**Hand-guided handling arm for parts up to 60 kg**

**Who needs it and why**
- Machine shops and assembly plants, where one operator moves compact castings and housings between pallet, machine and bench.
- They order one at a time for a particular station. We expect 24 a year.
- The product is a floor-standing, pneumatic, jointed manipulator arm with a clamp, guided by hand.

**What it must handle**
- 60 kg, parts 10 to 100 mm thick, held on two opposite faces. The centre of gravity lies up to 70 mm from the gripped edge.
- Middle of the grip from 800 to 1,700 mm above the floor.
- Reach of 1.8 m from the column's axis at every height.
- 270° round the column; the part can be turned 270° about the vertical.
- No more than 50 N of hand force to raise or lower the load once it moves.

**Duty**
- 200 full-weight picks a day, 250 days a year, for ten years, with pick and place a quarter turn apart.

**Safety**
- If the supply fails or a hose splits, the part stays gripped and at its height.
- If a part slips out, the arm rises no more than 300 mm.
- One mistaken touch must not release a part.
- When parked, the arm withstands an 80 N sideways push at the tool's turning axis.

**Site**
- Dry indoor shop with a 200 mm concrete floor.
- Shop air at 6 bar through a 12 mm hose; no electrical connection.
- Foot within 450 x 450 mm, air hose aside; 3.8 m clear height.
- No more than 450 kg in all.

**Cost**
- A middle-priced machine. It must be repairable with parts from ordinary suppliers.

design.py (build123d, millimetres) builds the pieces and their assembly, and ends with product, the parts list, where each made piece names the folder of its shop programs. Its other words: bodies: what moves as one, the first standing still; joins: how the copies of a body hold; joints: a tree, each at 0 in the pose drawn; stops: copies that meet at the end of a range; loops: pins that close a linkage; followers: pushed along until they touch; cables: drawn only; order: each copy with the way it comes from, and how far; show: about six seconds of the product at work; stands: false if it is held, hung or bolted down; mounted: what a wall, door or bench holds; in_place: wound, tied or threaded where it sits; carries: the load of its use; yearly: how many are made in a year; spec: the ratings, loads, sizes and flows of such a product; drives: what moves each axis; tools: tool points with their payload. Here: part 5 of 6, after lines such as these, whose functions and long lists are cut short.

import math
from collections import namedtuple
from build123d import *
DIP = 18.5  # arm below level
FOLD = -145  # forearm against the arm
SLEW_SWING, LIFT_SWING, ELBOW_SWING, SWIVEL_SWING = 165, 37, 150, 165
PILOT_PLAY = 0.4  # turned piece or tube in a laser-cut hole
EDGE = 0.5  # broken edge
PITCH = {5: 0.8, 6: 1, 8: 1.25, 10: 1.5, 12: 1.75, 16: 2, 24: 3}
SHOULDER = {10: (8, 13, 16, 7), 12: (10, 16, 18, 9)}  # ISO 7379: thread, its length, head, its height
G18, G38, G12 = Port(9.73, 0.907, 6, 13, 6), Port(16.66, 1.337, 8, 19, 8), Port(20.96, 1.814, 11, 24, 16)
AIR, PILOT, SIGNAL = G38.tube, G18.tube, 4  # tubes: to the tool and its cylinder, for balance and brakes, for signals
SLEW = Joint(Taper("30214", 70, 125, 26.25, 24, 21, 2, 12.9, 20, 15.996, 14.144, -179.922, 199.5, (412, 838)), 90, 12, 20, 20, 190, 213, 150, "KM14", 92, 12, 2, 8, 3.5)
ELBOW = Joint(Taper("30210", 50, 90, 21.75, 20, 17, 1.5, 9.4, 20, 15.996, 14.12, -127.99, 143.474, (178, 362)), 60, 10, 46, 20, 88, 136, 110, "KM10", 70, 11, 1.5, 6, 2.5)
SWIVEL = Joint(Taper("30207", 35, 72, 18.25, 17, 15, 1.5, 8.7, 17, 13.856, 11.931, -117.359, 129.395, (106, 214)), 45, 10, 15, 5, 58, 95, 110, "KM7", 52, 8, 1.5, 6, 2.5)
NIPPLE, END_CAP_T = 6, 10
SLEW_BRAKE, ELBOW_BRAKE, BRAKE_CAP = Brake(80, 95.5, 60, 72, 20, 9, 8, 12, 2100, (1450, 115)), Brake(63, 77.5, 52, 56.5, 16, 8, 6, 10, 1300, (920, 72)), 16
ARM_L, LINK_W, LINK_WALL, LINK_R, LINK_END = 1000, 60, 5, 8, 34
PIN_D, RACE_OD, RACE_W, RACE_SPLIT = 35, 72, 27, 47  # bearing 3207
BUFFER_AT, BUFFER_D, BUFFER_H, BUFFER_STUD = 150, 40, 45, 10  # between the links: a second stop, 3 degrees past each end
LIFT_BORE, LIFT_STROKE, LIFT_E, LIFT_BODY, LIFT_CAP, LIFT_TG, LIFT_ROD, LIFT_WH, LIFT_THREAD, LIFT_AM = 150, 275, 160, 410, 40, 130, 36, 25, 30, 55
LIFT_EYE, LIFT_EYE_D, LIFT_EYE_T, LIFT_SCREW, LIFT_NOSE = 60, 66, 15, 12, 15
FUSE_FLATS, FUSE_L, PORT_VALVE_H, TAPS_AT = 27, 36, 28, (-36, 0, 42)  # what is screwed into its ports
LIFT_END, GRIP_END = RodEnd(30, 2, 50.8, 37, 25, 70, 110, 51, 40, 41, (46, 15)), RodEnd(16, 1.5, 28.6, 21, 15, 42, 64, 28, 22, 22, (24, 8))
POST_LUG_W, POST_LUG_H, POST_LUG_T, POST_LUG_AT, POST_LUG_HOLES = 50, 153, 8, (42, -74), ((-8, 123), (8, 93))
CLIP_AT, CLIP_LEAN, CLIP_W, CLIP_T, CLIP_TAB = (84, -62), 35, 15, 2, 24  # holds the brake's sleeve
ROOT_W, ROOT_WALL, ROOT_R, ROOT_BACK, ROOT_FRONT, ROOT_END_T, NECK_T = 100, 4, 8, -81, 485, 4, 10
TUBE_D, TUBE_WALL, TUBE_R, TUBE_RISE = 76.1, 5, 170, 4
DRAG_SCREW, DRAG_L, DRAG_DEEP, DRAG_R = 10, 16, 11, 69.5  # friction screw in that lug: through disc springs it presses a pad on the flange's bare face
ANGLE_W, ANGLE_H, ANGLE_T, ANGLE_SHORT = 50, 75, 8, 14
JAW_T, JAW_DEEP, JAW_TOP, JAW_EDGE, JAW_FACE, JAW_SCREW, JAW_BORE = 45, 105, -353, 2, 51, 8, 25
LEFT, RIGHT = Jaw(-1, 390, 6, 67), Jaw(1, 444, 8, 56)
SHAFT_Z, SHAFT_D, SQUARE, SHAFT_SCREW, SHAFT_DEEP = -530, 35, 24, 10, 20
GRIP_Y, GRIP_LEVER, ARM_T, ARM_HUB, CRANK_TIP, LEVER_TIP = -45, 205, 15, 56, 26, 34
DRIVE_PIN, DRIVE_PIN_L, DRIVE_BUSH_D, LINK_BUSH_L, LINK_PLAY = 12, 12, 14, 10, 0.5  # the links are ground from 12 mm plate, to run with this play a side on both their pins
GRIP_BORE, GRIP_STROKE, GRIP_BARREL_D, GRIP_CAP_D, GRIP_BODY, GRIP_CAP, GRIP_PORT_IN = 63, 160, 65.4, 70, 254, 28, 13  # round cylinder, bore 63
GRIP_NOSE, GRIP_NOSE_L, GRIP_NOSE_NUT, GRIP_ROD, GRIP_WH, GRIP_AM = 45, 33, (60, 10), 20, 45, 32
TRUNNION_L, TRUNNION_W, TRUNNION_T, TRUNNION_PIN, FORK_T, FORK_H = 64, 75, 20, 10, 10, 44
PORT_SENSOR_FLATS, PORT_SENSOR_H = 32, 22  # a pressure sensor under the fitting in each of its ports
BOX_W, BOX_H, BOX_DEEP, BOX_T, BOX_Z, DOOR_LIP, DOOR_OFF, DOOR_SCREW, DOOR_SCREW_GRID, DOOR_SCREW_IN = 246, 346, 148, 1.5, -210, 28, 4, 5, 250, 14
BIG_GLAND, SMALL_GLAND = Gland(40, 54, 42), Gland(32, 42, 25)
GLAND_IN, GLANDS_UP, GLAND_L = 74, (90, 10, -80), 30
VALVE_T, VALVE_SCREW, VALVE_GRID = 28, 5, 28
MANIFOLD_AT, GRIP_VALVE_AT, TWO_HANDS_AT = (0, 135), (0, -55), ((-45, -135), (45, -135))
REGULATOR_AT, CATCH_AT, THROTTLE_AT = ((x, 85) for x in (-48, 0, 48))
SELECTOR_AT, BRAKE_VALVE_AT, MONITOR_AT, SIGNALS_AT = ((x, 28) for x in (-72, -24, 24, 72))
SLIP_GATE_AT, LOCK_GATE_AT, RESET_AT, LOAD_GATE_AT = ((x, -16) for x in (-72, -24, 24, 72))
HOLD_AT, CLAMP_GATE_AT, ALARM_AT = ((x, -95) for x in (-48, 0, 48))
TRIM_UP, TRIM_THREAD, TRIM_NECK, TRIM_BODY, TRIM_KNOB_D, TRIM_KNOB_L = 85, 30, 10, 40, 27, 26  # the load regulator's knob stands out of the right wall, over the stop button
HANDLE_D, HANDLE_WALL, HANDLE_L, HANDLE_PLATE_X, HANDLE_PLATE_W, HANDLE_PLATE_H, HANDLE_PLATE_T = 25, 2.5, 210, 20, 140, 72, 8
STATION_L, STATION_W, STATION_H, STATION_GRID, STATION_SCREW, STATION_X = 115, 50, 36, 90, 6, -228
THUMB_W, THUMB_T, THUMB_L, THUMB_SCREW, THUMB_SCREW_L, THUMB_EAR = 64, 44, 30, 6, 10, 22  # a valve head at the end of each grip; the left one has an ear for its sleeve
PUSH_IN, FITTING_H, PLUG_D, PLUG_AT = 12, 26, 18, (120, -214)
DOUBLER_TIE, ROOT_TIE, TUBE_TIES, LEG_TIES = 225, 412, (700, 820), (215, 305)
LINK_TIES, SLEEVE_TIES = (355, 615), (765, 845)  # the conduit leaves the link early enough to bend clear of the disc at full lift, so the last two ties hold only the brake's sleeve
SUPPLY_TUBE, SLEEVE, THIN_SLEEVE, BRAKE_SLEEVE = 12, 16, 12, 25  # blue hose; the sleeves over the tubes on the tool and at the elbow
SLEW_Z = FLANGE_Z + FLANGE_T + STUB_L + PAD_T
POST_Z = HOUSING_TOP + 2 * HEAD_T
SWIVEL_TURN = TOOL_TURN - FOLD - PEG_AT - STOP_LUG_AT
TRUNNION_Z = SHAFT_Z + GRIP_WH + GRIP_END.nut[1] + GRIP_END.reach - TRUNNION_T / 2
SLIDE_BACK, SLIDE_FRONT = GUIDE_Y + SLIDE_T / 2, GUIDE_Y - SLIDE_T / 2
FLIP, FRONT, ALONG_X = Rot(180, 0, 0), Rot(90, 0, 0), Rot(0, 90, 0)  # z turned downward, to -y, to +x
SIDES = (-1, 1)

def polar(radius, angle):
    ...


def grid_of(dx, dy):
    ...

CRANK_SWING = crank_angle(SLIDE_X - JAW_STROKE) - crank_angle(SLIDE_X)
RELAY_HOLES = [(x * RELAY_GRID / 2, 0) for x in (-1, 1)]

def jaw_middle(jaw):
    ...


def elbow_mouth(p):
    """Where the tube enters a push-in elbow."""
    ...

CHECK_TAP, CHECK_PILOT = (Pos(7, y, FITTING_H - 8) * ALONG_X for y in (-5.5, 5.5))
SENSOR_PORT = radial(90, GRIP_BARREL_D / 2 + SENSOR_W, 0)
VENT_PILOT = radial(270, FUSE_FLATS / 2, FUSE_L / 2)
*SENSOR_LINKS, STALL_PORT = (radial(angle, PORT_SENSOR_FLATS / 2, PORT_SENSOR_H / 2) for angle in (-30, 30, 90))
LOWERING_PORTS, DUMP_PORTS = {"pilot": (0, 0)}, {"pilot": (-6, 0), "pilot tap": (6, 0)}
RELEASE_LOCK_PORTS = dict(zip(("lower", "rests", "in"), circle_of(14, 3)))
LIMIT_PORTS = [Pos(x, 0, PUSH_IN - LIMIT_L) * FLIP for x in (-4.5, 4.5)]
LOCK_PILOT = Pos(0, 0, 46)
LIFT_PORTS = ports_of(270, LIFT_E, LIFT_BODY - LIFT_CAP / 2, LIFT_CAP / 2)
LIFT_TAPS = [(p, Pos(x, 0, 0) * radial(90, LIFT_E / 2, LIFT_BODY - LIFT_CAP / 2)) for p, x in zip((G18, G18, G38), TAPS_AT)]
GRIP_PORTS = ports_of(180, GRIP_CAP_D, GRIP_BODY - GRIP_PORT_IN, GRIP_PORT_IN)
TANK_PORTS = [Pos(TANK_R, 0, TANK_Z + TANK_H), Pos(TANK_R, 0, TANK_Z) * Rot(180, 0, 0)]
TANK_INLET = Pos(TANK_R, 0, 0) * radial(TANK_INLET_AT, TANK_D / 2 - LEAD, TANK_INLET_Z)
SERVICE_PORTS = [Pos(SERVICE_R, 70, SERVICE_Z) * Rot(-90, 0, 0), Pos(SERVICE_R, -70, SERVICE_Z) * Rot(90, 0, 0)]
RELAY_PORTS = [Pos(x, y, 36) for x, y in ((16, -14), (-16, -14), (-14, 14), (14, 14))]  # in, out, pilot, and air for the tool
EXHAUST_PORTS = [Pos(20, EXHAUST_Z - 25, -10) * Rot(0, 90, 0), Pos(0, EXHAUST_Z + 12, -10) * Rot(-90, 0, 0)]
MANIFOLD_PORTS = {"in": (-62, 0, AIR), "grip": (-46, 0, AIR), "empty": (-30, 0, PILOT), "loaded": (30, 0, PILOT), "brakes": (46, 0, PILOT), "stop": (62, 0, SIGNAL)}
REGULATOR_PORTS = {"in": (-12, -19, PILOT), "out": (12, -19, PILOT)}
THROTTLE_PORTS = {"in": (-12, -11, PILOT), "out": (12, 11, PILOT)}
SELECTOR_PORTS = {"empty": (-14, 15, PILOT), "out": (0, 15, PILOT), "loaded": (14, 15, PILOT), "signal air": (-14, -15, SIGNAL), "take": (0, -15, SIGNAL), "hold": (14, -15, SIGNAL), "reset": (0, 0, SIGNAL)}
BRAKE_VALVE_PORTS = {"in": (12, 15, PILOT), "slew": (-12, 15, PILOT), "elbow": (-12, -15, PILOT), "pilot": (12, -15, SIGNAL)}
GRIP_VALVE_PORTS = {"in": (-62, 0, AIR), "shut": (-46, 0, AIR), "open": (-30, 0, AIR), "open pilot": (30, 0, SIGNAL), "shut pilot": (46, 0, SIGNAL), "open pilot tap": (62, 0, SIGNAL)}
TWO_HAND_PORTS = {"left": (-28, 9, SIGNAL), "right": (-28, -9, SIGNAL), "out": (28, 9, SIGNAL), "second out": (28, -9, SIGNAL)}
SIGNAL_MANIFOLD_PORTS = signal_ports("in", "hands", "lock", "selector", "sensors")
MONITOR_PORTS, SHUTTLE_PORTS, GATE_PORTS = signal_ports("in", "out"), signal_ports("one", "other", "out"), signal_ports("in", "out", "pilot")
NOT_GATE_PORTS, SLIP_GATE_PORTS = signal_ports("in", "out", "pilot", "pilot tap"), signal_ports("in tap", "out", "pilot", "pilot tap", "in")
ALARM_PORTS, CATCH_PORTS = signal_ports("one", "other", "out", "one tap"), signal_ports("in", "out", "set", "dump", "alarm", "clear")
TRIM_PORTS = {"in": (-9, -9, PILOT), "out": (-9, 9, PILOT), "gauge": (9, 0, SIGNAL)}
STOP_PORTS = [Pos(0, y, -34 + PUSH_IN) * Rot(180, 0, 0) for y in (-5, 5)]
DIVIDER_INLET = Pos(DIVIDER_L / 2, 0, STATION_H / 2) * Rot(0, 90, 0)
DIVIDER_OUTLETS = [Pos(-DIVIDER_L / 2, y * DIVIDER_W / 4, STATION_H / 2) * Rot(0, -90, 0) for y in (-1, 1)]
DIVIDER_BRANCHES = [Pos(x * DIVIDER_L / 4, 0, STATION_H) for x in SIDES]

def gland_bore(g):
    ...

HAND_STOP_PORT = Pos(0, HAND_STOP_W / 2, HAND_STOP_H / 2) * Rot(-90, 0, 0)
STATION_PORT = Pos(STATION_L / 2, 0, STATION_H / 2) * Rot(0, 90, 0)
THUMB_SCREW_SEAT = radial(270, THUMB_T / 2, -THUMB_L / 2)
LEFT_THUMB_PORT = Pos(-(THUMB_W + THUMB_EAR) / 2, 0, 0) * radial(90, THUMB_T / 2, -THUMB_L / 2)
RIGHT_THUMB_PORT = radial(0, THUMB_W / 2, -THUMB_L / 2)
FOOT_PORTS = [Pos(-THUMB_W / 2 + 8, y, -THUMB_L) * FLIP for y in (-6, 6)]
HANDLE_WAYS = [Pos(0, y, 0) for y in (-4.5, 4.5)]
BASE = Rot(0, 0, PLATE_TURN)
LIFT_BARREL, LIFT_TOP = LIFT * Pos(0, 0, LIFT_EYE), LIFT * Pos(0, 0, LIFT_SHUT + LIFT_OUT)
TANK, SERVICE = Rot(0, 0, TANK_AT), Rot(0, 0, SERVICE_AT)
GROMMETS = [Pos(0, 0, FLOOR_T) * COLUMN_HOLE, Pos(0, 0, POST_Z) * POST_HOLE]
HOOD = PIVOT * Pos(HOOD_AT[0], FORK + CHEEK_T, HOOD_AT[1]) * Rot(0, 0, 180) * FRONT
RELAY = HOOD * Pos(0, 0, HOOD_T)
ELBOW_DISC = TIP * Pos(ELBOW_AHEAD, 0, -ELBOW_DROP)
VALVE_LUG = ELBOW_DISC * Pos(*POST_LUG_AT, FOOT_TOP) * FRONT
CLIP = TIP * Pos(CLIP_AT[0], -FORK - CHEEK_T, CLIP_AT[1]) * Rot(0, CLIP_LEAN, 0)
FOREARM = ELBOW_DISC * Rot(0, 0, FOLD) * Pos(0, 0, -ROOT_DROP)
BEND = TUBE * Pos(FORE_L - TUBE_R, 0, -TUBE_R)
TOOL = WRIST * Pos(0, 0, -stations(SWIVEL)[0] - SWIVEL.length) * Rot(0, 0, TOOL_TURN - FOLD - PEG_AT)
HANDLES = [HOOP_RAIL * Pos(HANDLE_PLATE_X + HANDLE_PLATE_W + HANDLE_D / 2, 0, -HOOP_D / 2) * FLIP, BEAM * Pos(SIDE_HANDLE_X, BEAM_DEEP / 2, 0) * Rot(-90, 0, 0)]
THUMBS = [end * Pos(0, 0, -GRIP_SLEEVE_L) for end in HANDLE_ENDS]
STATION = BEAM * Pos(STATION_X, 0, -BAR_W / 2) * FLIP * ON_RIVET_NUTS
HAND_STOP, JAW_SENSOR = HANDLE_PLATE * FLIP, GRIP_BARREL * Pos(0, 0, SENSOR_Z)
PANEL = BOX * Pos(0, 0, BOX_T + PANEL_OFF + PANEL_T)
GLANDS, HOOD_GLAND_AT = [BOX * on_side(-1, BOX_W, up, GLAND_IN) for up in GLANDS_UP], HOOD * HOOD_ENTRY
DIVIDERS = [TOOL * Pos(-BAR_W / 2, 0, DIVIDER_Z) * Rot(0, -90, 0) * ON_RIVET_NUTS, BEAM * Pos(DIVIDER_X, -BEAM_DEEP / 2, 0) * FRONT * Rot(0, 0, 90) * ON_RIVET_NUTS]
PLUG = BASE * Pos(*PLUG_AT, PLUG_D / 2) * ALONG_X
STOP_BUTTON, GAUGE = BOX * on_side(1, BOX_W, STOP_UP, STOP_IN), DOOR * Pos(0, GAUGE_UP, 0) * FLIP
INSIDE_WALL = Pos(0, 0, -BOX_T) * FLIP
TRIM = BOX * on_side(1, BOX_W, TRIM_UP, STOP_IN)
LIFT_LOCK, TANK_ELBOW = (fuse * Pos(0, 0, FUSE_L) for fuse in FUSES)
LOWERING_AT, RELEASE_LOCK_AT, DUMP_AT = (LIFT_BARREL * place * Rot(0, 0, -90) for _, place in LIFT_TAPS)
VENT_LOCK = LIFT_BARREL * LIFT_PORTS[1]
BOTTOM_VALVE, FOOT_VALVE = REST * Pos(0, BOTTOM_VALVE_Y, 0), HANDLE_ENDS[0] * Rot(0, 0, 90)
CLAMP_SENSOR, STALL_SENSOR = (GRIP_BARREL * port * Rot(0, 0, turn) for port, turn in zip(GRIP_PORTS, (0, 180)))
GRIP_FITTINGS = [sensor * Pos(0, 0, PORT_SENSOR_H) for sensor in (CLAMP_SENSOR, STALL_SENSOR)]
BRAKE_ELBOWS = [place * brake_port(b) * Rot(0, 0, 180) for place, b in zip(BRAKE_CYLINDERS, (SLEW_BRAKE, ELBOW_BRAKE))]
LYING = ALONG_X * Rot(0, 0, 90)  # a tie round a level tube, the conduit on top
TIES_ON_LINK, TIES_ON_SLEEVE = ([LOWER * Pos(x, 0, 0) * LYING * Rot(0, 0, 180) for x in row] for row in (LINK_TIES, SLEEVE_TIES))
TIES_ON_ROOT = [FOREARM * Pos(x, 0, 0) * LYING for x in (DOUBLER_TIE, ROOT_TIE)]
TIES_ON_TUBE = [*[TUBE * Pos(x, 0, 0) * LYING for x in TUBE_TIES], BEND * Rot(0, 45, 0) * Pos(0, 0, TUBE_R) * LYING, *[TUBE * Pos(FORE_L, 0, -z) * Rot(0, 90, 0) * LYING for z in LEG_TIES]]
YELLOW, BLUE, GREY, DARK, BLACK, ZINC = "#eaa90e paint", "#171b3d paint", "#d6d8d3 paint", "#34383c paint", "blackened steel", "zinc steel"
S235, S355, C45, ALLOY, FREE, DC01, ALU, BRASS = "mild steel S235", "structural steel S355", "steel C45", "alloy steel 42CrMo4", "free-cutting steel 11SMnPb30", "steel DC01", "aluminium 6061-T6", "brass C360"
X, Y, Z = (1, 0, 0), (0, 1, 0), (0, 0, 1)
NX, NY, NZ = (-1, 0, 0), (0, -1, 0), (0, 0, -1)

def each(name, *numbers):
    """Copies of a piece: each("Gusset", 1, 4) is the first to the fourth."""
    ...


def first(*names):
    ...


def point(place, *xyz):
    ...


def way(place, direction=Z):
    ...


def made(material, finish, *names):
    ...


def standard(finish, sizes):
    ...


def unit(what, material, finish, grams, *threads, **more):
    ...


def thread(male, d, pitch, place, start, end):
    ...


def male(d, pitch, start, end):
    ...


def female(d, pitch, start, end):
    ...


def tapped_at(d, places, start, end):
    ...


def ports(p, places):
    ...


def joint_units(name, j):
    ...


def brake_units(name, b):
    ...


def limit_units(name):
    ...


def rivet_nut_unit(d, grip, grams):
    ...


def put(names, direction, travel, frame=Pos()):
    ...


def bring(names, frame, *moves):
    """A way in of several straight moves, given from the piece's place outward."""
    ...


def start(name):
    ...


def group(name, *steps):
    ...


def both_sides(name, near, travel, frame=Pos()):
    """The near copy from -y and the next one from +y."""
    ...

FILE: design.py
def load_boss(k):
    near, far = ([f"Pivot outer ring-{n}", f"Pivot inner ring-{n}"] for n in (2 * k - 1, 2 * k))
    return [put(near, NY, 30), put(f"Pivot sleeve-{k}", Y, 100), put(far, Y, 30)]


def pin_pivot(k):
    """The pin has room in the cheeks while it finds the bearings; the rings then centre it."""
    return [put(f"Pivot pin-{k}", Y, 150), *(step for name, travel in (("Pivot ring", 20), ("Pivot cap", 20), ("Cap screw", 40)) for step in both_sides(name, 2 * k - 1, travel))]


def fit_straps(k):
    """The k-th pair of straps: two pins through the links, the bushed straps, washers and screws."""
    steps = [put(each("Strap pin", 2 * k - 1, 2 * k), NY, 100)]
    for side, (outside, inside) in enumerate(((NY, Y), (Y, NY))):
        strap, ends = f"Strap-{2 * k - 1 + side}", (4 * k - 3 + side, 4 * k - 1 + side)
        steps += [group(strap.lower(), start(strap), put([f"Strap bush-{n}" for n in ends], inside, 20)), put("@" + strap.lower(), outside, 30),
                  put([f"Strap washer-{n}" for n in ends], outside, 10), put([f"Strap screw-{n}" for n in ends], outside, 25)]
    return steps


def from_behind(name, back):
    """In from the left between the tool post and the rock shaft, then forward."""
    return bring(name, TOOL, (0, back, 0), (-350, 0, 0))


def build_slide(k):
    return [group(f"link {k}", start(f"Jaw link-{k}"), put([f"Link bush-{k}", f"Post bush-{k}"], NY, 20, TOOL)),
            group(f"slide {k}", start(f"Slide-{k}"), put(each("Guide bush", 4 * k - 3, 4 * k - 2), NX, 30, TOOL), put(each("Guide bush", 4 * k - 1, 4 * k), X, 30, TOOL), put(f"Drive post-{k}", Y, 20, TOOL),
                  put(f"@link {k}", Y, 20, TOOL), put(f"Drive washer-{k}", Y, 10, TOOL), put(f"Drive screw-{k}", Y, 55, TOOL)),
            bring(f"@slide {k}", TOOL, (-32 * SIDES[k - 1], 0, 0), (0, -120, 0)), put(f"Crank pin-{k}", NY, 40, TOOL)]


LIFT_RANGE = [DIP - LIFT_SWING, DIP + LIFT_SWING]
AGAINST_LIFT = [-LIFT_RANGE[1], -LIFT_RANGE[0]]
ELBOW_RANGE, SWIVEL_RANGE = [-ELBOW_SWING - FOLD, ELBOW_SWING - FOLD], [-SWIVEL_SWING - SWIVEL_TURN, SWIVEL_SWING - SWIVEL_TURN]
SUPPLY_MPA = 0.6
LIFT_PULL = SUPPLY_MPA * math.pi / 4 * (LIFT_BORE**2 - LIFT_ROD**2)
GRIP_PUSH = SUPPLY_MPA * math.pi / 4 * GRIP_BORE**2
GRIP_SHUT, GRIP_ANCHOR = -Vector(*polar(GRIP_LEVER, CRANK_SWING)), Vector(-GRIP_LEVER, TRUNNION_Z - SHAFT_Z)
GRIP_ARM = abs(GRIP_SHUT.cross((GRIP_SHUT - GRIP_ANCHOR).normalized()).Z)  # the lever's shortest arm, with the jaws shut
LIFT_UNIT = f"tie-rod air cylinder {LIFT_BORE} x {LIFT_STROKE}, low friction, cushioned, {LIFT_PULL:.0f} N pull at 6 bar"
GRIP_UNIT = f"double-acting round air cylinder, bore {GRIP_BORE}, stroke {GRIP_STROKE}, nose M{GRIP_NOSE} x 1.5, cushioned, {GRIP_PUSH:.0f} N at 6 bar"
SENSOR_UNIT = "pneumatic proximity valve 3/2, normally closed, worked by the piston's magnet, with steel tie band for bore 63"
LIFT_END_UNIT, GRIP_END_UNIT = "female rod end M30 x 2, right-hand, bore 30, 88 kN", "female rod end M16 x 1.5, right-hand, bore 16, 28 kN"
THUMB_THREAD = thread(False, THUMB_SCREW, PITCH[THUMB_SCREW], THUMB_SCREW_SEAT, 0, (HANDLE_D + PILOT_PLAY - THUMB_T) / 2)
PIVOT_BEARING = f"sealed double-row angular contact ball bearing 3207-2RS, {PIN_D} x {RACE_OD} x {RACE_W}"
PANEL_VALVES = [*each("Two-hand block", 1, 2), *each("Shuttle valve", 1, 2), *first("Clamp gate", "Load gate", "Lock gate", "Slip gate", "Alarm valve", "Catch valve"),
                *first("Manifold", "Balance regulator", "Ramp throttle", "Selector valve", "Brake valve", "Supply monitor", "Grip valve", "Signal manifold")]
LOWER_LINK_TIES = [*each("Link tie", 1, len(LINK_TIES)), *each("Sleeve tie", 1, len(SLEEVE_TIES))]
TOOL_POINT = TOOL * Pos(0, SLIDE_FRONT - ANGLE_T - JAW_DEEP / 2, jaw_middle(RIGHT))

# ================================================================ Hoses


def via(body, frame, *places):
    return [[body, point(frame, *xyz)] for xyz in places]


def out_of(body, place, reach=PUSH_IN):
    """A hose leaves a port along its z."""
    return [body, point(place, 0, 0, reach), way(place)]


def into(body, place, reach=PUSH_IN):
    return [body, point(place, 0, 0, reach), way(place, NZ)]


def elbow_port(place, p):
    return place * Pos(*elbow_mouth(p)) * ALONG_X * Pos(0, 0, -PUSH_IN)


def tied(body, place, width, direction, held=BIG_GLAND.conduit):
    """Through the tie at that place."""
    return [body, point(place, 0, (width + held) / 2 + EDGE, 0), way(place, direction)]


def hose(d, finish, *through):
    """Where no direction is given, it follows the arc through the places before and after."""
    for before, here, after in zip(through, through[1:], through[2:]):
        if len(here) == 2:
            a, b = Vector(here[1]) - Vector(before[1]), Vector(after[1]) - Vector(here[1])
            here.append([round(v, 3) for v in (a / a.length**2 + b / b.length**2).normalized()])
    return {"d": d, "finish": finish, "through": list(through)}


def jumper(tube, a, b):
    """A tube in the control box: it rises from one port over the valves and drops into the other."""
    ends = [PANEL.inverse() * place * Pos(0, 0, PUSH_IN) for place in (a, b)]
    upright = [end.position for end in ends if abs(way(end)[2]) > 0.5]
    middle = (ends[0].position + ends[1].position) / 2
    crown = [(middle.X, middle.Y, min(VALVE_T + PUSH_IN + (upright[0] - upright[1]).length / 2, TUBE_CEILING))] if len(upright) == 2 and way(ends[0]) == way(ends[1]) else []
    return hose(tube, TUBING, out_of("tool", a), *via("tool", PANEL, *crown), into("tool", b))


def valve_ports(place, table):
    return {name: PANEL * Pos(*place) * Pos(x, y, VALVE_T) for name, (x, y, _) in table.items()}


def top_ports(place, table):
    return {name: place * Pos(x, y, PORT_VALVE_H) for name, (x, y) in table.items()}


def inner_mouths(place, g, *names):
    """Where the tubes of a conduit come out of its gland, each against the bore."""
    return {name: place * FLIP * Pos(*polar((gland_bore(g) - THICK_TUBES.get(name, SIGNAL)) / 2 - EDGE, k * 360 / len(names))) for k, name in enumerate(names)}


THICK_TUBES = {"air": AIR, "shut": AIR, "open": AIR, "balance": PILOT, "slew brake": PILOT, "elbow brake": PILOT}
CONDUIT, HOSE, TUBING, PALE, WORLD = "#1d1d20 plastic", "black rubber", "#3f6fd8 plastic", "white plastic", Pos()
TUBE_CEILING = 105
MANIFOLD, THROTTLE, GRIP_VALVE = valve_ports(MANIFOLD_AT, MANIFOLD_PORTS), valve_ports(THROTTLE_AT, THROTTLE_PORTS), valve_ports(GRIP_VALVE_AT, GRIP_VALVE_PORTS)
SELECTOR, BRAKE_VALVE = valve_ports(SELECTOR_AT, SELECTOR_PORTS), valve_ports(BRAKE_VALVE_AT, BRAKE_VALVE_PORTS)
MONITOR, SIGNALS = valve_ports(MONITOR_AT, MONITOR_PORTS), valve_ports(SIGNALS_AT, SIGNAL_MANIFOLD_PORTS)
LOAD_GATE, LOCK_GATE = (valve_ports(place, NOT_GATE_PORTS) for place in (LOAD_GATE_AT, LOCK_GATE_AT))
EMPTY, LOADED = valve_ports(REGULATOR_AT, REGULATOR_PORTS), {name: TRIM * INSIDE_WALL * Pos(x, y, TRIM_BODY) for name, (x, y, _) in TRIM_PORTS.items()}
RELEASE_HANDS, CLAMP_HANDS = (valve_ports(place, TWO_HAND_PORTS) for place in TWO_HANDS_AT)
CLAMP_GATE, SLIP_GATE = valve_ports(CLAMP_GATE_AT, GATE_PORTS), valve_ports(SLIP_GATE_AT, SLIP_GATE_PORTS)
ALARM, CATCH = valve_ports(ALARM_AT, ALARM_PORTS), valve_ports(CATCH_AT, CATCH_PORTS)
HOLD, RESET = (valve_ports(place, SHUTTLE_PORTS) for place in (HOLD_AT, RESET_AT))
LOWERING, RELEASE_LOCK, DUMP = top_ports(LOWERING_AT, LOWERING_PORTS), top_ports(RELEASE_LOCK_AT, RELEASE_LOCK_PORTS), top_ports(DUMP_AT, DUMP_PORTS)
BOX_MAIN = inner_mouths(GLANDS[0], BIG_GLAND, "air", "balance", "slew brake", "elbow brake", "lift lock", "set down", "load rests", "dump")
BOX_GRIP = inner_mouths(GLANDS[1], SMALL_GLAND, "shut", "to sensors", "clamped", "open", "jaws free", "jaws empty")
BOX_HANDS = inner_mouths(GLANDS[2], SMALL_GLAND, "signal air", "left clamp", "right clamp", "left release", "right release", "brake lever", "to hand stop", "from hand stop")
HOOD_MAIN = inner_mouths(HOOD_GLAND_AT, BIG_GLAND, "air", "balance", "slew brake", "lift lock", "load rests", "dump", "set down")
BOX_TUBES = {
    AIR: [(BOX_MAIN["air"], MANIFOLD["in"]), (MANIFOLD["grip"], GRIP_VALVE["in"]), (GRIP_VALVE["shut"], BOX_GRIP["shut"]), (GRIP_VALVE["open"], BOX_GRIP["open"])],
    PILOT: [(MANIFOLD["empty"], EMPTY["in"]), (MANIFOLD["loaded"], LOADED["in"]), (EMPTY["out"], SELECTOR["empty"]), (LOADED["out"], SELECTOR["loaded"]), (SELECTOR["out"], THROTTLE["in"]),
            (THROTTLE["out"], BOX_MAIN["balance"]), (MANIFOLD["brakes"], BRAKE_VALVE["in"]), (BRAKE_VALVE["slew"], BOX_MAIN["slew brake"]), (BRAKE_VALVE["elbow"], BOX_MAIN["elbow brake"])],
    SIGNAL: [
        # Signal air: through the supply monitor and both stop buttons
        (MANIFOLD["stop"], MONITOR["in"]), (MONITOR["out"], STOP_BUTTON * STOP_PORTS[1]), (STOP_BUTTON * STOP_PORTS[0], BOX_HANDS["to hand stop"]), (BOX_HANDS["from hand stop"], SIGNALS["in"]),
        (SIGNALS["hands"], BOX_HANDS["signal air"]), (SIGNALS["selector"], SELECTOR["signal air"]), (SIGNALS["sensors"], BOX_GRIP["to sensors"]), (SIGNALS["lock"], CATCH["in"]),
        (CATCH["out"], LOCK_GATE["in"]), (LOCK_GATE["out"], BOX_MAIN["lift lock"]), (BOX_HANDS["brake lever"], BRAKE_VALVE["pilot"]),
        # Clamp and take the load
        (BOX_HANDS["left clamp"], CLAMP_HANDS["left"]), (BOX_HANDS["right clamp"], CLAMP_HANDS["right"]), (CLAMP_HANDS["second out"], HOLD["one"]), (HOLD["out"], GRIP_VALVE["shut pilot"]),
        (CLAMP_HANDS["out"], CLAMP_GATE["in"]), (BOX_GRIP["clamped"], CLAMP_GATE["pilot"]), (CLAMP_GATE["out"], LOAD_GATE["in"]), (LOAD_GATE["out"], SELECTOR["take"]),
        (SELECTOR["hold"], SLIP_GATE["in"]), (SLIP_GATE["in tap"], HOLD["other"]), (LOADED["gauge"], GAUGE * Pos(0, 0, PUSH_IN - 16) * FLIP),
        # Catch the arm if the part is lost
        (BOX_GRIP["jaws empty"], ALARM["one"]), (BOX_GRIP["jaws free"], ALARM["other"]), (ALARM["out"], LOAD_GATE["pilot"]), (LOAD_GATE["pilot tap"], SLIP_GATE["pilot"]),
        (SLIP_GATE["out"], CATCH["set"]), (SLIP_GATE["pilot tap"], CATCH["alarm"]), (CATCH["dump"], BOX_MAIN["dump"]), (ALARM["one tap"], RESET["one"]), (RESET["out"], SELECTOR["reset"]),
        # Set down and release
        (BOX_HANDS["left release"], RELEASE_HANDS["left"]), (BOX_HANDS["right release"], RELEASE_HANDS["right"]), (RELEASE_HANDS["out"], LOCK_GATE["pilot"]),
        (LOCK_GATE["pilot tap"], CATCH["clear"]), (RELEASE_HANDS["second out"], BOX_MAIN["set down"]), (BOX_MAIN["load rests"], GRIP_VALVE["open pilot"]),
        (GRIP_VALVE["open pilot tap"], RESET["other"]),
    ],
}

# The slack between fittings and ties, as it hangs
SUPPLY_LEAD = ((-20, -210, 7), (-150, -212, 7), (-212, -176, 75))
SUPPLY_RUN = ((-260, -25, 280), (-255, -15, 520), (-210, 10, 850))
SUPPLY_RISE = ((-215, 90, 1200), (-185, 138, 1370))
COLUMN_FEED = ((105, 180, 1405), (125, 120, 1455))
COLUMN_RISE = ((0, 0, 1560), (0, 0, SLEW_Z), (0, 0, POST_Z))
TANK_FEED = ((140, -62, 2315), (125, -80, 2385))
RELAY_FEED = ((-145, -235, 2530), (-170, -260, 2410), (-215, -200, 2290), (-305, -30, 2240), (-250, 150, 2285), (-130, 250, 2520), (-20, 225, 2790))
LIFT_FEED = ((65, 205, 2775), (45, 215, 2580), (100, 110, 2290), (128, -50, 2205), (90, -255, 2150), (-5, -315, 2110), (-95, -275, 2060), (-180, -215, 2045), (-235, -175, 2130), (-200, -145, 2255))
HOOD_AIR = ((28, -6, 74), (40, -38, 54))
HOOD_PILOT = ((26, -10, 76),)
SLEW_BRAKE_FEED = ((14, 160, 2814), (-12, 208, 2762), (-28, 244, 2522), (-60, 228, 2256), (-50, 165, 2040))
LOCK_FEED = ((4, 160, 2814), (-30, 200, 2762), (-85, 130, 2590), (-100, 0, 2490), (-110, -110, 2470), (-160, -225, 2440))
RESTS_FEED = ((-145, 215, 2520), (-45, 235, 2735), (15, 157, 2828))
DUMP_FEED = ((22, 162, 2823), (-33, 193, 2747), (-130, 200, 2520))
SET_DOWN_FEED = ((30, 170, 2815), (95, 175, 2695), (160, 125, 2395), (120, 75, 2300))
RELEASE_FEED = ((60, 70, 2345), (-10, 110, 2370), (-100, 160, 2390))
LOWERING_LINK = ((-16, 141, 387),)
VENT_LINK = ((45, 155, 350), (5, 100, 200), (-85, 65, 80), (-105, -40, 35), (-70, -90, 20))
HEAD_LOOP = ((35, 130, 2475), (175, 140, 2320), (215, 235, 2135), (175, 140, 1980), (160, -15, 2080), (185, 0, 2270))
ELBOW_BEND_AT, ELBOW_BEND_R, ELBOW_BEND_TURNS = (-295, 0, -305), 150, (35, 80)  # from the elbow's axis and the top of its disc: the arc that the conduit takes at full lift, in the wedge that the forearm never sweeps
ROOT_LOOP = ((125, -185, -350), (155, -385, -330), (135, -475, -75), (70, -285, 60), (70, -200, 75))  # turns with the forearm, and comes on to it below the caliper
ROOT_ENTRY = FOREARM * Pos(130, -40, 72) * Rot(0, 0, 45) * ALONG_X
NECK_RUN = ((560, 0, 70),)
SWIVEL_COIL = ((-95, -10, 135), (-65, -90, 75))
BOX_LOOP = ((60, -100, 30), (120, 20, 5), (35, 125, -50), (-115, 135, -95), (-240, 85, -115), (-270, -35, -125))
ELBOW_BRANCH = ((940, -80, 2200), (985, -110, 2255))
ELBOW_BRAKE_FEED = ((1198, -92, 2320), (1150, -146, 2318))
GRIP_CONDUIT = ((-215, -120, -265), (-180, -90, -355), (-75, -50, -430))
HAND_CONDUIT = ((-215, -160, -315), (-195, -235, -400), (-190, -195, -530))
SHUT_LOOP = ((-105, 15, -655), (-265, 10, -565))
SHUT_RISE = ((-370, -40, -350), (-365, -55, -205))  # swings with the cylinder
OPEN_LOOP = ((-90, -5, -645), (-245, -10, -605), (-380, -50, -480))
LEFT_LOOP = ((-138, -185, -790), (-82, -135, -760))
SENSOR_LOOP = ((-140, 25, -530), (-185, 80, -435))
STALL_LOOP = ((-150, 25, -555), (-245, 70, -460))
THUMB_LOOP = ((-205, -245, -625), (-230, -195, -560), (-220, -115, -585))
FOOT_LOOP = ((41, 0, -9), (15, 0, -21))
HAND_STOP_LOOP = ((-170, -240, -730), (-95, -215, -805), (-35, -210, -875), (5, -225, -975), (55, -235, -980))
RIGHT_LOOP = ((-130, -165, -805), (-10, -185, -840), (25, -220, -900), (65, -250, -930))
EXHAUST_FEED = ((1102, -78, 2400),)
IN_CLIP = CLIP * Pos(0, -BRAKE_SLEEVE / 2 - CLIP_T, 0)
SLEEVE_END = IN_CLIP * Pos(0, 0, 2 * CLIP_W)
ELBOW_BEND = [ELBOW_DISC * Pos(*ELBOW_BEND_AT) * Rot(0, turn, 0) * Pos(0, 0, ELBOW_BEND_R) * ALONG_X for turn in ELBOW_BEND_TURNS]
ALONG_TUBE = [*TIES_ON_TUBE[:len(TUBE_TIES)], *(BEND * Rot(0, turn, 0) * Pos(0, 0, TUBE_R) * LYING for turn in (0, 45, 90)), *TIES_ON_TUBE[-len(LEG_TIES):]]

HOSES = [
    hose(SUPPLY_TUBE, TUBING, into("base", PLUG, 0), *via("base", BASE, *SUPPLY_LEAD), *via("base", WORLD, *SUPPLY_RUN, *SUPPLY_RISE), into("base", SERVICE * SERVICE_PORTS[0])),
    hose(G12.tube, HOSE, out_of("base", SERVICE * SERVICE_PORTS[1]), *via("base", WORLD, *COLUMN_FEED), into("base", GROMMETS[0], 0), *(out_of("base", Pos(*place), 0) for place in COLUMN_RISE),
         out_of("head", GROMMETS[1], 0), *via("head", WORLD, *TANK_FEED), into("head", TANK * TANK_INLET)),
    hose(G12.tube, HOSE, out_of("head", elbow_port(TANK_ELBOW, G12)), *via("head", WORLD, *RELAY_FEED), into("head", RELAY * RELAY_PORTS[0])),
    hose(G12.tube, HOSE, out_of("head", RELAY * RELAY_PORTS[1]), *via("head", WORLD, *LIFT_FEED), into("lift barrel", elbow_port(LIFT_LOCK, G12))),
    hose(AIR, TUBING, out_of("head", RELAY * RELAY_PORTS[3]), *via("head", HOOD, *HOOD_AIR), into("head", HOOD_MAIN["air"])),
    hose(PILOT, TUBING, out_of("head", HOOD_MAIN["balance"]), *via("head", HOOD, *HOOD_PILOT), into("head", RELAY * RELAY_PORTS[2])),
    hose(PILOT, HOSE, out_of("head", HOOD_MAIN["slew brake"]), *via("head", WORLD, *SLEW_BRAKE_FEED), into("slew caliper", elbow_port(BRAKE_ELBOWS[0], G18))),
    hose(SIGNAL, HOSE, out_of("head", HOOD_MAIN["lift lock"]), *via("head", WORLD, *LOCK_FEED), into("lift barrel", LIFT_LOCK * LOCK_PILOT)),
    hose(SIGNAL, HOSE, out_of("head", HOOD_MAIN["set down"]), *via("head", WORLD, *SET_DOWN_FEED), into("head", BOTTOM_VALVE * LIMIT_PORTS[1])),
    hose(SIGNAL, HOSE, out_of("head", BOTTOM_VALVE * LIMIT_PORTS[0]), *via("head", WORLD, *RELEASE_FEED), into("lift barrel", RELEASE_LOCK["in"])),
    hose(SIGNAL, HOSE, out_of("lift barrel", RELEASE_LOCK["lower"]), *via("lift barrel", LIFT_BARREL, *LOWERING_LINK), into("lift barrel", LOWERING["pilot"])),
    hose(SIGNAL, HOSE, out_of("lift barrel", RELEASE_LOCK["rests"]), *via("head", WORLD, *RESTS_FEED), into("head", HOOD_MAIN["load rests"])),
    hose(SIGNAL, HOSE, out_of("head", HOOD_MAIN["dump"]), *via("head", WORLD, *DUMP_FEED), into("lift barrel", DUMP["pilot"])),
    hose(SIGNAL, HOSE, out_of("lift barrel", DUMP["pilot tap"]), *via("lift barrel", LIFT_BARREL, *VENT_LINK), into("lift barrel", VENT_LOCK * VENT_PILOT)),
    hose(BIG_GLAND.conduit, CONDUIT, out_of("head", HOOD_GLAND_AT, GLAND_L), *via("head", WORLD, *HEAD_LOOP), *(tied("lower link", place, LINK_W, Z) for place in TIES_ON_LINK),
         *(out_of("elbow bracket", place, 0) for place in ELBOW_BEND), *via("forearm", FOREARM, *ROOT_LOOP), out_of("forearm", ROOT_ENTRY, 0),
         *(tied("forearm", place, ROOT_W, Z) for place in TIES_ON_ROOT), *via("forearm", FOREARM, *NECK_RUN),
         *(tied("forearm", place, TUBE_D, Z) for place in ALONG_TUBE), *via("forearm", TOOL, *SWIVEL_COIL), *via("tool", TOOL, *BOX_LOOP), into("tool", GLANDS[0], GLAND_L)),
    hose(BRAKE_SLEEVE, CONDUIT, tied("lower link", TIES_ON_LINK[-1], LINK_W, Z), *(tied("lower link", place, LINK_W, Z, BRAKE_SLEEVE) for place in TIES_ON_SLEEVE),
         *via("elbow bracket", WORLD, *ELBOW_BRANCH), out_of("elbow bracket", IN_CLIP, 0), out_of("elbow bracket", SLEEVE_END, 0)),
    hose(PILOT, HOSE, out_of("elbow bracket", SLEEVE_END, 0), *via("elbow bracket", WORLD, *EXHAUST_FEED), into("elbow bracket", VALVE_LUG * EXHAUST_PORTS[1])),
    hose(PILOT, HOSE, out_of("elbow bracket", VALVE_LUG * EXHAUST_PORTS[0]), *via("elbow bracket", WORLD, *ELBOW_BRAKE_FEED), into("elbow caliper", elbow_port(BRAKE_ELBOWS[1], G18))),

    hose(SMALL_GLAND.conduit, CONDUIT, out_of("tool", GLANDS[1], GLAND_L), *via("tool", TOOL, *GRIP_CONDUIT), into("tool", DIVIDERS[0] * DIVIDER_INLET)),
    hose(SMALL_GLAND.conduit, CONDUIT, out_of("tool", GLANDS[2], GLAND_L), *via("tool", TOOL, *HAND_CONDUIT), into("tool", DIVIDERS[1] * DIVIDER_INLET)),
    hose(SLEEVE, CONDUIT, out_of("tool", DIVIDERS[0] * DIVIDER_OUTLETS[1]), *via("tool", TOOL, *SHUT_LOOP), *via("grip barrel", TOOL, *SHUT_RISE),
         into("grip barrel", GRIP_FITTINGS[0], FITTING_H + PUSH_IN)),
    hose(SLEEVE, CONDUIT, out_of("tool", DIVIDERS[0] * DIVIDER_OUTLETS[0]), *via("tool", TOOL, *OPEN_LOOP), into("grip barrel", GRIP_FITTINGS[1], FITTING_H + PUSH_IN)),
    hose(THIN_SLEEVE, CONDUIT, out_of("tool", DIVIDERS[0] * DIVIDER_BRANCHES[1]), *via("tool", TOOL, *SENSOR_LOOP), into("grip barrel", JAW_SENSOR * SENSOR_PORT)),
    *(hose(SIGNAL, PALE, out_of("grip barrel", a * CHECK_TAP), into("grip barrel", b * CHECK_PILOT)) for a, b in (GRIP_FITTINGS, GRIP_FITTINGS[::-1])),
    hose(THIN_SLEEVE, CONDUIT, out_of("tool", DIVIDERS[0] * DIVIDER_BRANCHES[0]), *via("tool", TOOL, *STALL_LOOP), into("grip barrel", STALL_SENSOR * STALL_PORT)),
    *(hose(SIGNAL, PALE, out_of("grip barrel", a * SENSOR_LINKS[0]), into("grip barrel", b * SENSOR_LINKS[1])) for a, b in ((STALL_SENSOR, CLAMP_SENSOR), (CLAMP_SENSOR, STALL_SENSOR))),
    hose(THIN_SLEEVE, CONDUIT, out_of("tool", DIVIDERS[1] * DIVIDER_BRANCHES[1]), *via("tool", TOOL, *THUMB_LOOP), into("tool", THUMBS[1] * LEFT_THUMB_PORT)),
    *(hose(SIGNAL, HOSE, out_of("tool", THUMBS[0] * port), *via("tool", HANDLES[0] * hole, *FOOT_LOOP), out_of("tool", HANDLES[0] * hole, -HANDLE_WALL), into("tool", FOOT_VALVE * end))
      for port, hole, end in zip(FOOT_PORTS, HANDLE_WAYS[::-1], LIMIT_PORTS)),
    hose(THIN_SLEEVE, CONDUIT, out_of("tool", DIVIDERS[1] * DIVIDER_BRANCHES[0]), *via("tool", TOOL, *HAND_STOP_LOOP), into("tool", HAND_STOP * HAND_STOP_PORT)),
    hose(SLEEVE, CONDUIT, out_of("tool", DIVIDERS[1] * DIVIDER_OUTLETS[1]), *via("tool", TOOL, *LEFT_LOOP), into("tool", STATION * STATION_PORT)),
    hose(SLEEVE, CONDUIT, out_of("tool", DIVIDERS[1] * DIVIDER_OUTLETS[0]), *via("tool", TOOL, *RIGHT_LOOP), into("tool", THUMBS[0] * RIGHT_THUMB_PORT)),
    *(jumper(tube, a, b) for tube, pairs in BOX_TUBES.items() for a, b in pairs),
]

product = {
    "name": "Column-mounted pneumatic manipulator",
    "yearly": 24,
    "pieces": {
        **made(S235, YELLOW, "Floor plate", "Gusset", "Saddle", "Service saddle", "Elbow foot", "Valve lug", "Root end", "Doubler", "Swivel rib", "Counterweight", "Weight spacer", "Tail spacer",
               "Caliper jaw", "Slew bridge", "Elbow bridge", "Column", "Stub tube", "Head post", "Rest plate", "Rest rib", "Buffer lug", "Shoe guide", "Striker"),
        **made(S355, YELLOW, "Column flange", "Stub cap", "Post plate", "Head plate", "Slew housing", "Elbow housing", "Swivel housing", "Stop lug", "Near cheek", "Far cheek", "Cylinder lug",
               "Upper tube", "Lower tube", "Pivot boss", "Tail plate", "Elbow cheek", "Root tube", "Root pad", "Root neck", "Bent tube", "Forearm flange", "Head foot", "Stop pin", "Stop tongue"),
        **made(S235, BLUE, "Tool post", "Upper spar", "Lower spar", "Beam", "Rod support", "Hoop", "Hoop rail", "Shaft sleeve", "Fork plate", "Box rail", "Handle plate", "Handle", "Side handle",
               "Fork pad", "Left carrier", "Right carrier"),
        **made(S355, BLUE, "Tool plate", "Back plate"),
        **made(ALLOY, YELLOW, "Slew spindle", "Elbow spindle"),  # quenched and tempered as sold
        **made(C45, YELLOW, "Swivel spindle"),
        **made(C45, BLACK, "Pivot pin", "Cylinder pin", "Eye sleeve", "Strap pin", "Slew shoe", "Elbow shoe", "Drive post"),
        **made(ALLOY, BLACK, "Rock shaft"),
        **made(FREE, BLACK, "Pivot cap", "Cylinder cap", "Pivot ring", "Pivot sleeve", "Eye ring", "Rod washer"),
        **made(S235, BLACK, "Strap"),
        **made(S355, "ground steel", "Brake disc"),
        **made(BRASS, "brass", "Friction pad"),
        **made(S355, ZINC, "Lever", "End washer", "Stop dog"),
        **made(S355, BLACK, "Crank", "Jaw link", "Jaw sleeve", "Trunnion"),
        **made(DC01, GREY, "Control box", "Box door"),
        **made(DC01, DARK, "Valve hood"),
        **made(DC01, YELLOW, "Brake guard"),
        **made(DC01, ZINC, "Caliper shim"),
        **made(ALU, "aluminium", "Valve panel"),
        **made(ALU, "black anodised aluminium", "Slide"),
        **made("hardened shaft steel", "ground steel", "Guide rod"),
        **made("TPU", "#ea5418 plastic", "Left jaw", "Right jaw"),  # cast polyurethane block, 90 Shore A
        **standard(ZINC, {  # screws here and below are class 8.8 or better; those without a lock nut go in with medium threadlocker
            "Anchor washer": "ISO7089 M16", "Anchor nut": "ISO4032 M16", "Slew bolt": "ISO4017 M12x45", "Elbow bolt": "ISO4017 M12x70", "Saddle bolt": "ISO4017 M10x16",
            "Swivel bolt": "ISO4017 M10x30", "Tool bolt": "ISO4017 M12x25", "Shaft bolt": "ISO4017 M10x20", "Guide bolt": "ISO4017 M10x20", "Eye bolt": "ISO4017 M16x40",
            "Eye washer": "ISO7089 M16", "Grip rod nut": "ISO4035 M16x1.5", "Door screw": "ISO7380 M5x16", "Panel screw": "ISO4762 M8x25",
            "Valve screw": "ISO4762 M5x35", "Buffer screw": "ISO4017 M16x25", "Friction nut": "ISO4035 M10"}),
        **standard(BLACK, {
            "Anchor stud": "ROD M16x75", "Flange bolt": "ISO4017 M16x90", "Flange nut": "ISO7040 M16", "Stop screw": "ISO4762 M10x25", "Elbow buffer screw": "ISO7380 M6x12",
            "Slew brake screw": "ISO4762 M8x70", "Elbow brake screw": "ISO4762 M6x65", "Caliper screw": "ISO10642 M10x70", "Head bolt": "ISO4017 M12x40", "Head nut": "ISO7040 M12",
            "Hood screw": "ISO4762 M6x12", "Relay screw": "ISO7380 M6x12", "Cap screw": "ISO10642 M12x30", "Weight rod": "ROD M24x740", "Weight washer": "ISO7089 M24",
            "Weight nut": "ISO4032 M24", "Weight locknut": "ISO4035 M24", "Strap screw": "ISO7380 M8x16", "Rear eye screw": "ISO4762 M12x35", "Exhaust screw": "ISO4762 M6x16",
            "Hand stop screw": "ISO4762 M6x45", "Clip screw": "ISO7380 M6x12", "Swivel stop screw": "ISO4762 M10x12", "Left station screw": "ISO4762 M6x55", "Hand valve screw": "ISO4026 M6x10",
            "Divider screw": "ISO4762 M6x55", "Drive screw": "ISO4762 M8x50", "Carrier screw": "ISO10642 M8x25", "Jaw screw": "ISO4762 M8x100"}),
        **joint_units("Slew", SLEW), **joint_units("Elbow", ELBOW), **joint_units("Swivel", SWIVEL), **brake_units("Slew", SLEW_BRAKE), **brake_units("Elbow", ELBOW_BRAKE),
        **limit_units("Bottom"), **limit_units("Foot"),
        "End cap": unit("rubber-coated end cap 90 x 10", "rubber", "black rubber", 45),
        "Grease nipple": unit("grease nipple M6 x 1, straight", "steel", ZINC, 3, male(NIPPLE, 1, 0, -5.5)),
        "Stop buffer": unit("polyurethane buffer roll 90 x 32 x 45, 90 Shore A", "rubber", "black rubber", 300),
        "Buffer washer": unit("large washer M16, ISO 7093", "steel", ZINC, 41),
        "Elbow buffer": unit("polyurethane block buffer 46 x 20 x 26 on a steel sole, 90 Shore A", "rubber", "black rubber", 42),
        "Rest buffer": unit("polyurethane stop buffer 50 x 40, 90 Shore A, stud M10 x 28", "rubber", "black rubber", 135, male(BUFFER_STUD, PITCH[BUFFER_STUD], 0, -28)),
        "Rod buffer": unit("polyurethane buffer ring 70 x 36 x 25, 90 Shore A", "rubber", "black rubber", 85),
        "Hose grommet": unit("push-in rubber grommet for a hole of 25, bore 20", "rubber", "black rubber", 4),
        "Lift buffer": unit("polyurethane stop buffer 40 x 45, stud M10 x 28", "rubber", "black rubber", 88, male(BUFFER_STUD, PITCH[BUFFER_STUD], 0, -28)),
        "Buffer nut": rivet_nut_unit(BUFFER_STUD, "3.5 to 6", 12),
        "Door nut": rivet_nut_unit(DOOR_SCREW, "0.5 to 3", 2),
        "Rivet nut": rivet_nut_unit(STATION_SCREW, "3 to 5.5", 4.7),
        "Sleeve clip": unit("rubber-lined P-clip 25 x 15", "steel", BLACK, 14),
        "Friction screw": unit("set screw M10 x 16, flat point", "steel", BLACK, 7, male(DRAG_SCREW, PITCH[DRAG_SCREW], 0, -DRAG_L)),
        "Friction spring": unit("stack of 12 disc springs 8 x 3.2 x 0.5, 8.4 free, 300 N at 7", "spring steel", BLACK, 2),
        "Brake lining": unit("moulded friction lining 38 x 5", "bakelite", "#4a4038 plastic", 11),
        "Brake elbow": unit("push-in L fitting G1/8 for tube 6, 10 bar", "brass", "black plastic", 11, male(G18.d, G18.pitch, 0, -G18.deep)),
        "Grip fitting": unit("pilot-operated check valve G3/8 with exhaust throttle for tube 8, pilot and tap for tube 4, 10 bar", "brass", "nickel", 60, male(G38.d, G38.pitch, 0, -G38.deep)),
        "Clamp sensor": unit("pressure sensor fitting G3/8, 3/2, normally closed, opens over 5 bar in its port, for tube 4", "aluminium", "aluminium", 55,
                             male(G38.d, G38.pitch, 0, -G38.deep), *ports(G38, [Pos(0, 0, PORT_SENSOR_H)])),
        "Stall sensor": unit("pressure-drop sensor fitting G3/8, 5/2, changes over under 1 bar in its port, for tube 4", "aluminium", "aluminium", 60,
                             male(G38.d, G38.pitch, 0, -G38.deep), *ports(G38, [Pos(0, 0, PORT_SENSOR_H)])),
        "Jaw sensor": unit(SENSOR_UNIT, "PA6", "black plastic", 28),
        "Sensor band": unit(SENSOR_UNIT, "stainless steel", "stainless steel", 7, flexible=True),
        "Main elbow": unit("push-in L fitting G1/2 for tube 16, 10 bar", "brass", "nickel", 75, male(G12.d, G12.pitch, 0, -G12.deep)),
        "Lift lock": unit("air-piloted 2/2 stop valve G1/2 for tube 16, normally closed, tight both ways, pilot for tube 4, 10 bar", "brass", "nickel", 160, male(G12.d, G12.pitch, 0, -G12.deep)),
        "Lift fuse": unit("excess-flow valve G1/2, shuts at 750 l/min, resets by itself, 10 bar", "aluminium", "aluminium", 50, male(G12.d, G12.pitch, 0, -G12.deep), *ports(G12, [Pos(0, 0, FUSE_L)])),
        "Lowering valve": unit("air-piloted 2/2 exhaust valve G1/8, normally closed, with throttle set to 60 l/min and hand override, 10 bar", "brass", "nickel", 48, male(G18.d, G18.pitch, 0, -G18.deep)),
        "Release lock": unit("screw-in pressure sequence valve 5/2, G1/8, piloted by its port, set to 3.5 bar, for tube 4", "aluminium", "aluminium", 60, male(G18.d, G18.pitch, 0, -G18.deep)),
        "Dump valve": unit("air-piloted exhaust valve G3/8, normally closed, relieves down to 3.4 bar, with throttle set to 700 l/min and a tap on its pilot, 10 bar", "aluminium", "aluminium", 65,
                           male(G38.d, G38.pitch, 0, -G38.deep)),
        "Vent lock": unit("air-piloted 2/2 stop valve G1/2, normally open, pilot for tube 4, 10 bar", "aluminium", "aluminium", 60, male(G12.d, G12.pitch, 0, -G12.deep), *ports(G12, [Pos(0, 0, FUSE_L)])),
        "Silencer": unit("sintered silencer G1/2", "brass", "black plastic", 40, male(G12.d, G12.pitch, 0, -G12.deep)),
        "Reservoir": unit("air receiver 7 litres, 11 bar, two G1/2 ports and a push-in inlet, with relief valve", "steel", "#e8222a paint", 5600, *ports(G12, TANK_PORTS)),
        "Service unit": unit("air service unit G1/2: non-return valve, lockable shut-off valve that vents the machine, filter-regulator and gauge, on bracket", "aluminium", DARK, 1400),
        "Relay valve": unit("pilot-operated relieving regulator G1/2, 10 bar", "aluminium", "aluminium", 520, *tapped_at(STATION_SCREW, RELAY_HOLES, 0, 2 * STATION_SCREW)),
        "Exhaust valve": unit("quick-exhaust valve G1/8, 10 bar", "aluminium", "aluminium", 90, *tapped_at(STATION_SCREW, POST_LUG_HOLES, 0, -2 * STATION_SCREW)),
        "Pivot outer ring": unit(PIVOT_BEARING, "bearing steel 100Cr6", "ground steel", 290),
        "Pivot inner ring": unit(PIVOT_BEARING, "bearing steel 100Cr6", "ground steel", 150),
        "Strap bush": unit("flanged sintered bronze bush 16 x 22 x 13, flange 28 x 3", "sintered bronze", "bronze", 20),
        "Strap washer": unit("large washer M8, ISO 7093", "steel", BLACK, 6),
        "Lift cylinder": unit(LIFT_UNIT, "aluminium", "anodised aluminium", 8800, *tapped_at(LIFT_SCREW, grid_of(LIFT_TG, LIFT_TG), 0, 2 * LIFT_SCREW), *ports(G12, LIFT_PORTS),
                              *(tap for p, place in LIFT_TAPS for tap in ports(p, [place]))),
        "Lift rod": unit(LIFT_UNIT, "chromed steel C45", "chrome", 4700, male(LIFT_THREAD, LIFT_END.pitch, LIFT_BODY + LIFT_WH, LIFT_BODY + LIFT_WH + LIFT_AM)),
        "Rear eye": unit("rear swivel flange with bushed eye 40 for cylinder bore 150", "aluminium", "#1c1c1e paint", 1700),
        "Lift rod nut": unit("piston rod nut M30 x 2", "steel", ZINC, 125, female(LIFT_THREAD, LIFT_END.pitch, 0, LIFT_END.nut[1])),
        "Lift rod end": unit(LIFT_END_UNIT, "steel", BLACK, 830, female(LIFT_END.bore, LIFT_END.pitch, -LIFT_END.reach, LIFT_END.deep - LIFT_END.reach)),
        "Lift rod ball": unit(LIFT_END_UNIT, "bearing steel", "chrome", 290),
        "Grip cylinder": unit(GRIP_UNIT, "aluminium", "anodised aluminium", 1380, male(GRIP_NOSE, 1.5, 0, -GRIP_NOSE_L), *ports(G38, GRIP_PORTS)),
        "Grip rod": unit(GRIP_UNIT, "chromed steel C45", "chrome", 770, male(GRIP_END.bore, GRIP_END.pitch, -GRIP_WH, -GRIP_WH - GRIP_AM)),
        "Nose nut": unit("hex lock nut M45x1.5, 60 across flats, 10 high", "steel", ZINC, 118, female(GRIP_NOSE, 1.5, 0, GRIP_NOSE_NUT[1])),
        "Grip rod end": unit(GRIP_END_UNIT, "steel", ZINC, 165, female(GRIP_END.bore, GRIP_END.pitch, -GRIP_END.reach, GRIP_END.deep - GRIP_END.reach)),
        "Grip rod ball": unit(GRIP_END_UNIT, "bearing steel", "chrome", 52),
        "Shaft bush": unit("flanged wrapped bush 35 x 39 x 26, flange 47 x 2", "bronze", "bronze", 55),
        "Link bush": unit("wrapped plain bush 12 x 14 x 10, PTFE-lined", "bronze", "bronze", 4),
        "Post bush": unit("wrapped plain bush 16 x 18 x 10, PTFE-lined", "bronze", "bronze", 5),
        "Guide bush": unit("wrapped plain bush 20 x 23 x 15, PTFE-lined", "bronze", "bronze", 11),
        "Shoe bush": unit("wrapped plain bush 25 x 28 x 25, PTFE-lined", "bronze", "bronze", 24),
        "Drive washer": unit("large washer M8, ISO 7093", "steel", BLACK, 6),
        "Jaw washer": unit("large washer M8, ISO 7093", "steel", BLACK, 6),
        "Crank pin": unit("shoulder screw ISO 7379, 12 x 12, M10", "steel", BLACK, 34, male(10, PITCH[10], 0, -SHOULDER[DRIVE_PIN][1])),
        "Trunnion pin": unit("shoulder screw ISO 7379, 10 x 12, M8", "steel", BLACK, 20, male(8, PITCH[8], 0, -SHOULDER[TRUNNION_PIN][1])),
        "Tube plug": unit("ribbed tube plug 60 x 60", "HDPE", "black plastic", 18),
        "Beam plug": unit("ribbed tube plug 60 x 40", "HDPE", "black plastic", 12),
        "Rail plug": unit("ribbed tube plug 30 x 30", "HDPE", "black plastic", 4),
        "Handle plug": unit("rubber end plug for tube 25 x 2.5", "rubber", "black rubber", 3),
        "Handle grommet": unit("rubber end plug for tube 25 x 2.5, with two holes for tube 4", "rubber", "black rubber", 3),
        "Hand grip": unit("rubber hand grip 25 x 100, open at both ends", "rubber", "black rubber", 28),
        "Brake lever valve": unit("hand lever valve 5/2, detented in both positions, with two silencers, 10 bar", "aluminium", "#1c1c1e paint", 520),
        "Left hand valves": unit("thumb valve head for a handle of 25: two shrouded 3/2 push buttons, 10 bar", "aluminium", "#1c1c1e paint", 240, THUMB_THREAD),
        "Right hand valves": unit("thumb valve head for a handle of 25: two shrouded 3/2 push buttons, fed separately, 10 bar", "aluminium", "#1c1c1e paint", 190, THUMB_THREAD),
        "Panel spacer": unit("spacer sleeve 8.4 x 16 x 5", "aluminium", "aluminium", 2),
        "Balance regulator": unit("precision pressure regulator G1/8, 0.1 to 8 bar", "aluminium", "#3b3f45 paint", 190),
        "Load regulator": unit("precision pressure regulator with a panel neck M30 x 1.5, 0.1 to 8 bar, with locking knob and gauge port", "aluminium", "#3b3f45 paint", 190, male(TRIM_THREAD, 1.5, 0, -TRIM_NECK)),
        "Regulator nut": unit("hex lock nut M30x1.5, 36 across flats, 6 high", "brass", "nickel", 20, female(TRIM_THREAD, 1.5, 0, 6)),
        "Manifold": unit("distributor block with two push-in ports for tube 8, three for tube 6 and one for tube 4, 10 bar", "aluminium", "aluminium", 190),
        "Ramp throttle": unit("one-way throttle valve for tube 6, 10 bar", "aluminium", "aluminium", 50),
        "Selector valve": unit("double-piloted bistable valve G1/8 with two 3/2 sections, reset dominant, 10 bar", "aluminium", "aluminium", 130),
        "Supply monitor": unit("pressure sequence valve 3/2, normally closed, piloted by its inlet, set to 5.3 bar, for tube 4", "aluminium", "aluminium", 90),
        "Signal manifold": unit("distributor block with five push-in ports for tube 4, 10 bar", "aluminium", "aluminium", 60),
        "Clamp gate": unit("pneumatic AND valve for tube 4, 10 bar", "aluminium", "aluminium", 50),
        "Slip gate": unit("pneumatic AND valve for tube 4, with a tap on each inlet, 10 bar", "aluminium", "aluminium", 55),
        "Alarm valve": unit("pneumatic OR valve for tube 4, with a tap on one inlet, 10 bar", "aluminium", "aluminium", 50),
        "Catch valve": unit("double-piloted bistable valve for tube 4 with two 3/2 sections, 10 bar", "aluminium", "aluminium", 90),
        "Load gate": unit("pneumatic NOT valve for tube 4, with a tap on its pilot, 10 bar", "aluminium", "aluminium", 50),
        "Lock gate": unit("pneumatic NOT valve for tube 4, with a tap on its pilot, 10 bar", "aluminium", "aluminium", 50),
        "Shuttle valve": unit("pneumatic OR valve for tube 4, 10 bar", "aluminium", "aluminium", 45),
        "Brake valve": unit("air-piloted 3/2 valve G1/8, normally closed, with two outlets, 10 bar", "aluminium", "aluminium", 130),
        "Conduit divider": unit("conduit divider, 25 to 2 x 16 and 2 x 12", "PA6", "black plastic", 55),
        "Drain cock": unit("drain cock G1/2 with hose tail", "brass", "nickel", 140, male(G12.d, G12.pitch, 0, -G12.deep)),
        "Supply plug": unit("quick-coupling plug, bore 7.2, for hose 12", "brass", "brass", 45),
        "Grip valve": unit("air-piloted 5/3 valve G1/4, spring-centred, outlets vented in the middle, with a tap on one pilot, 10 bar", "aluminium", "aluminium", 280),
        "Two-hand block": unit("pneumatic two-hand control block, output only while both inputs are held, 10 bar", "aluminium", "#2a5caa paint", 180),
        "Large gland": unit("conduit fitting M40 x 1.5, for conduit 42", "PA6", "#8d90a0 plastic", 38, male(BIG_GLAND.thread, 1.5, 0, -12)),
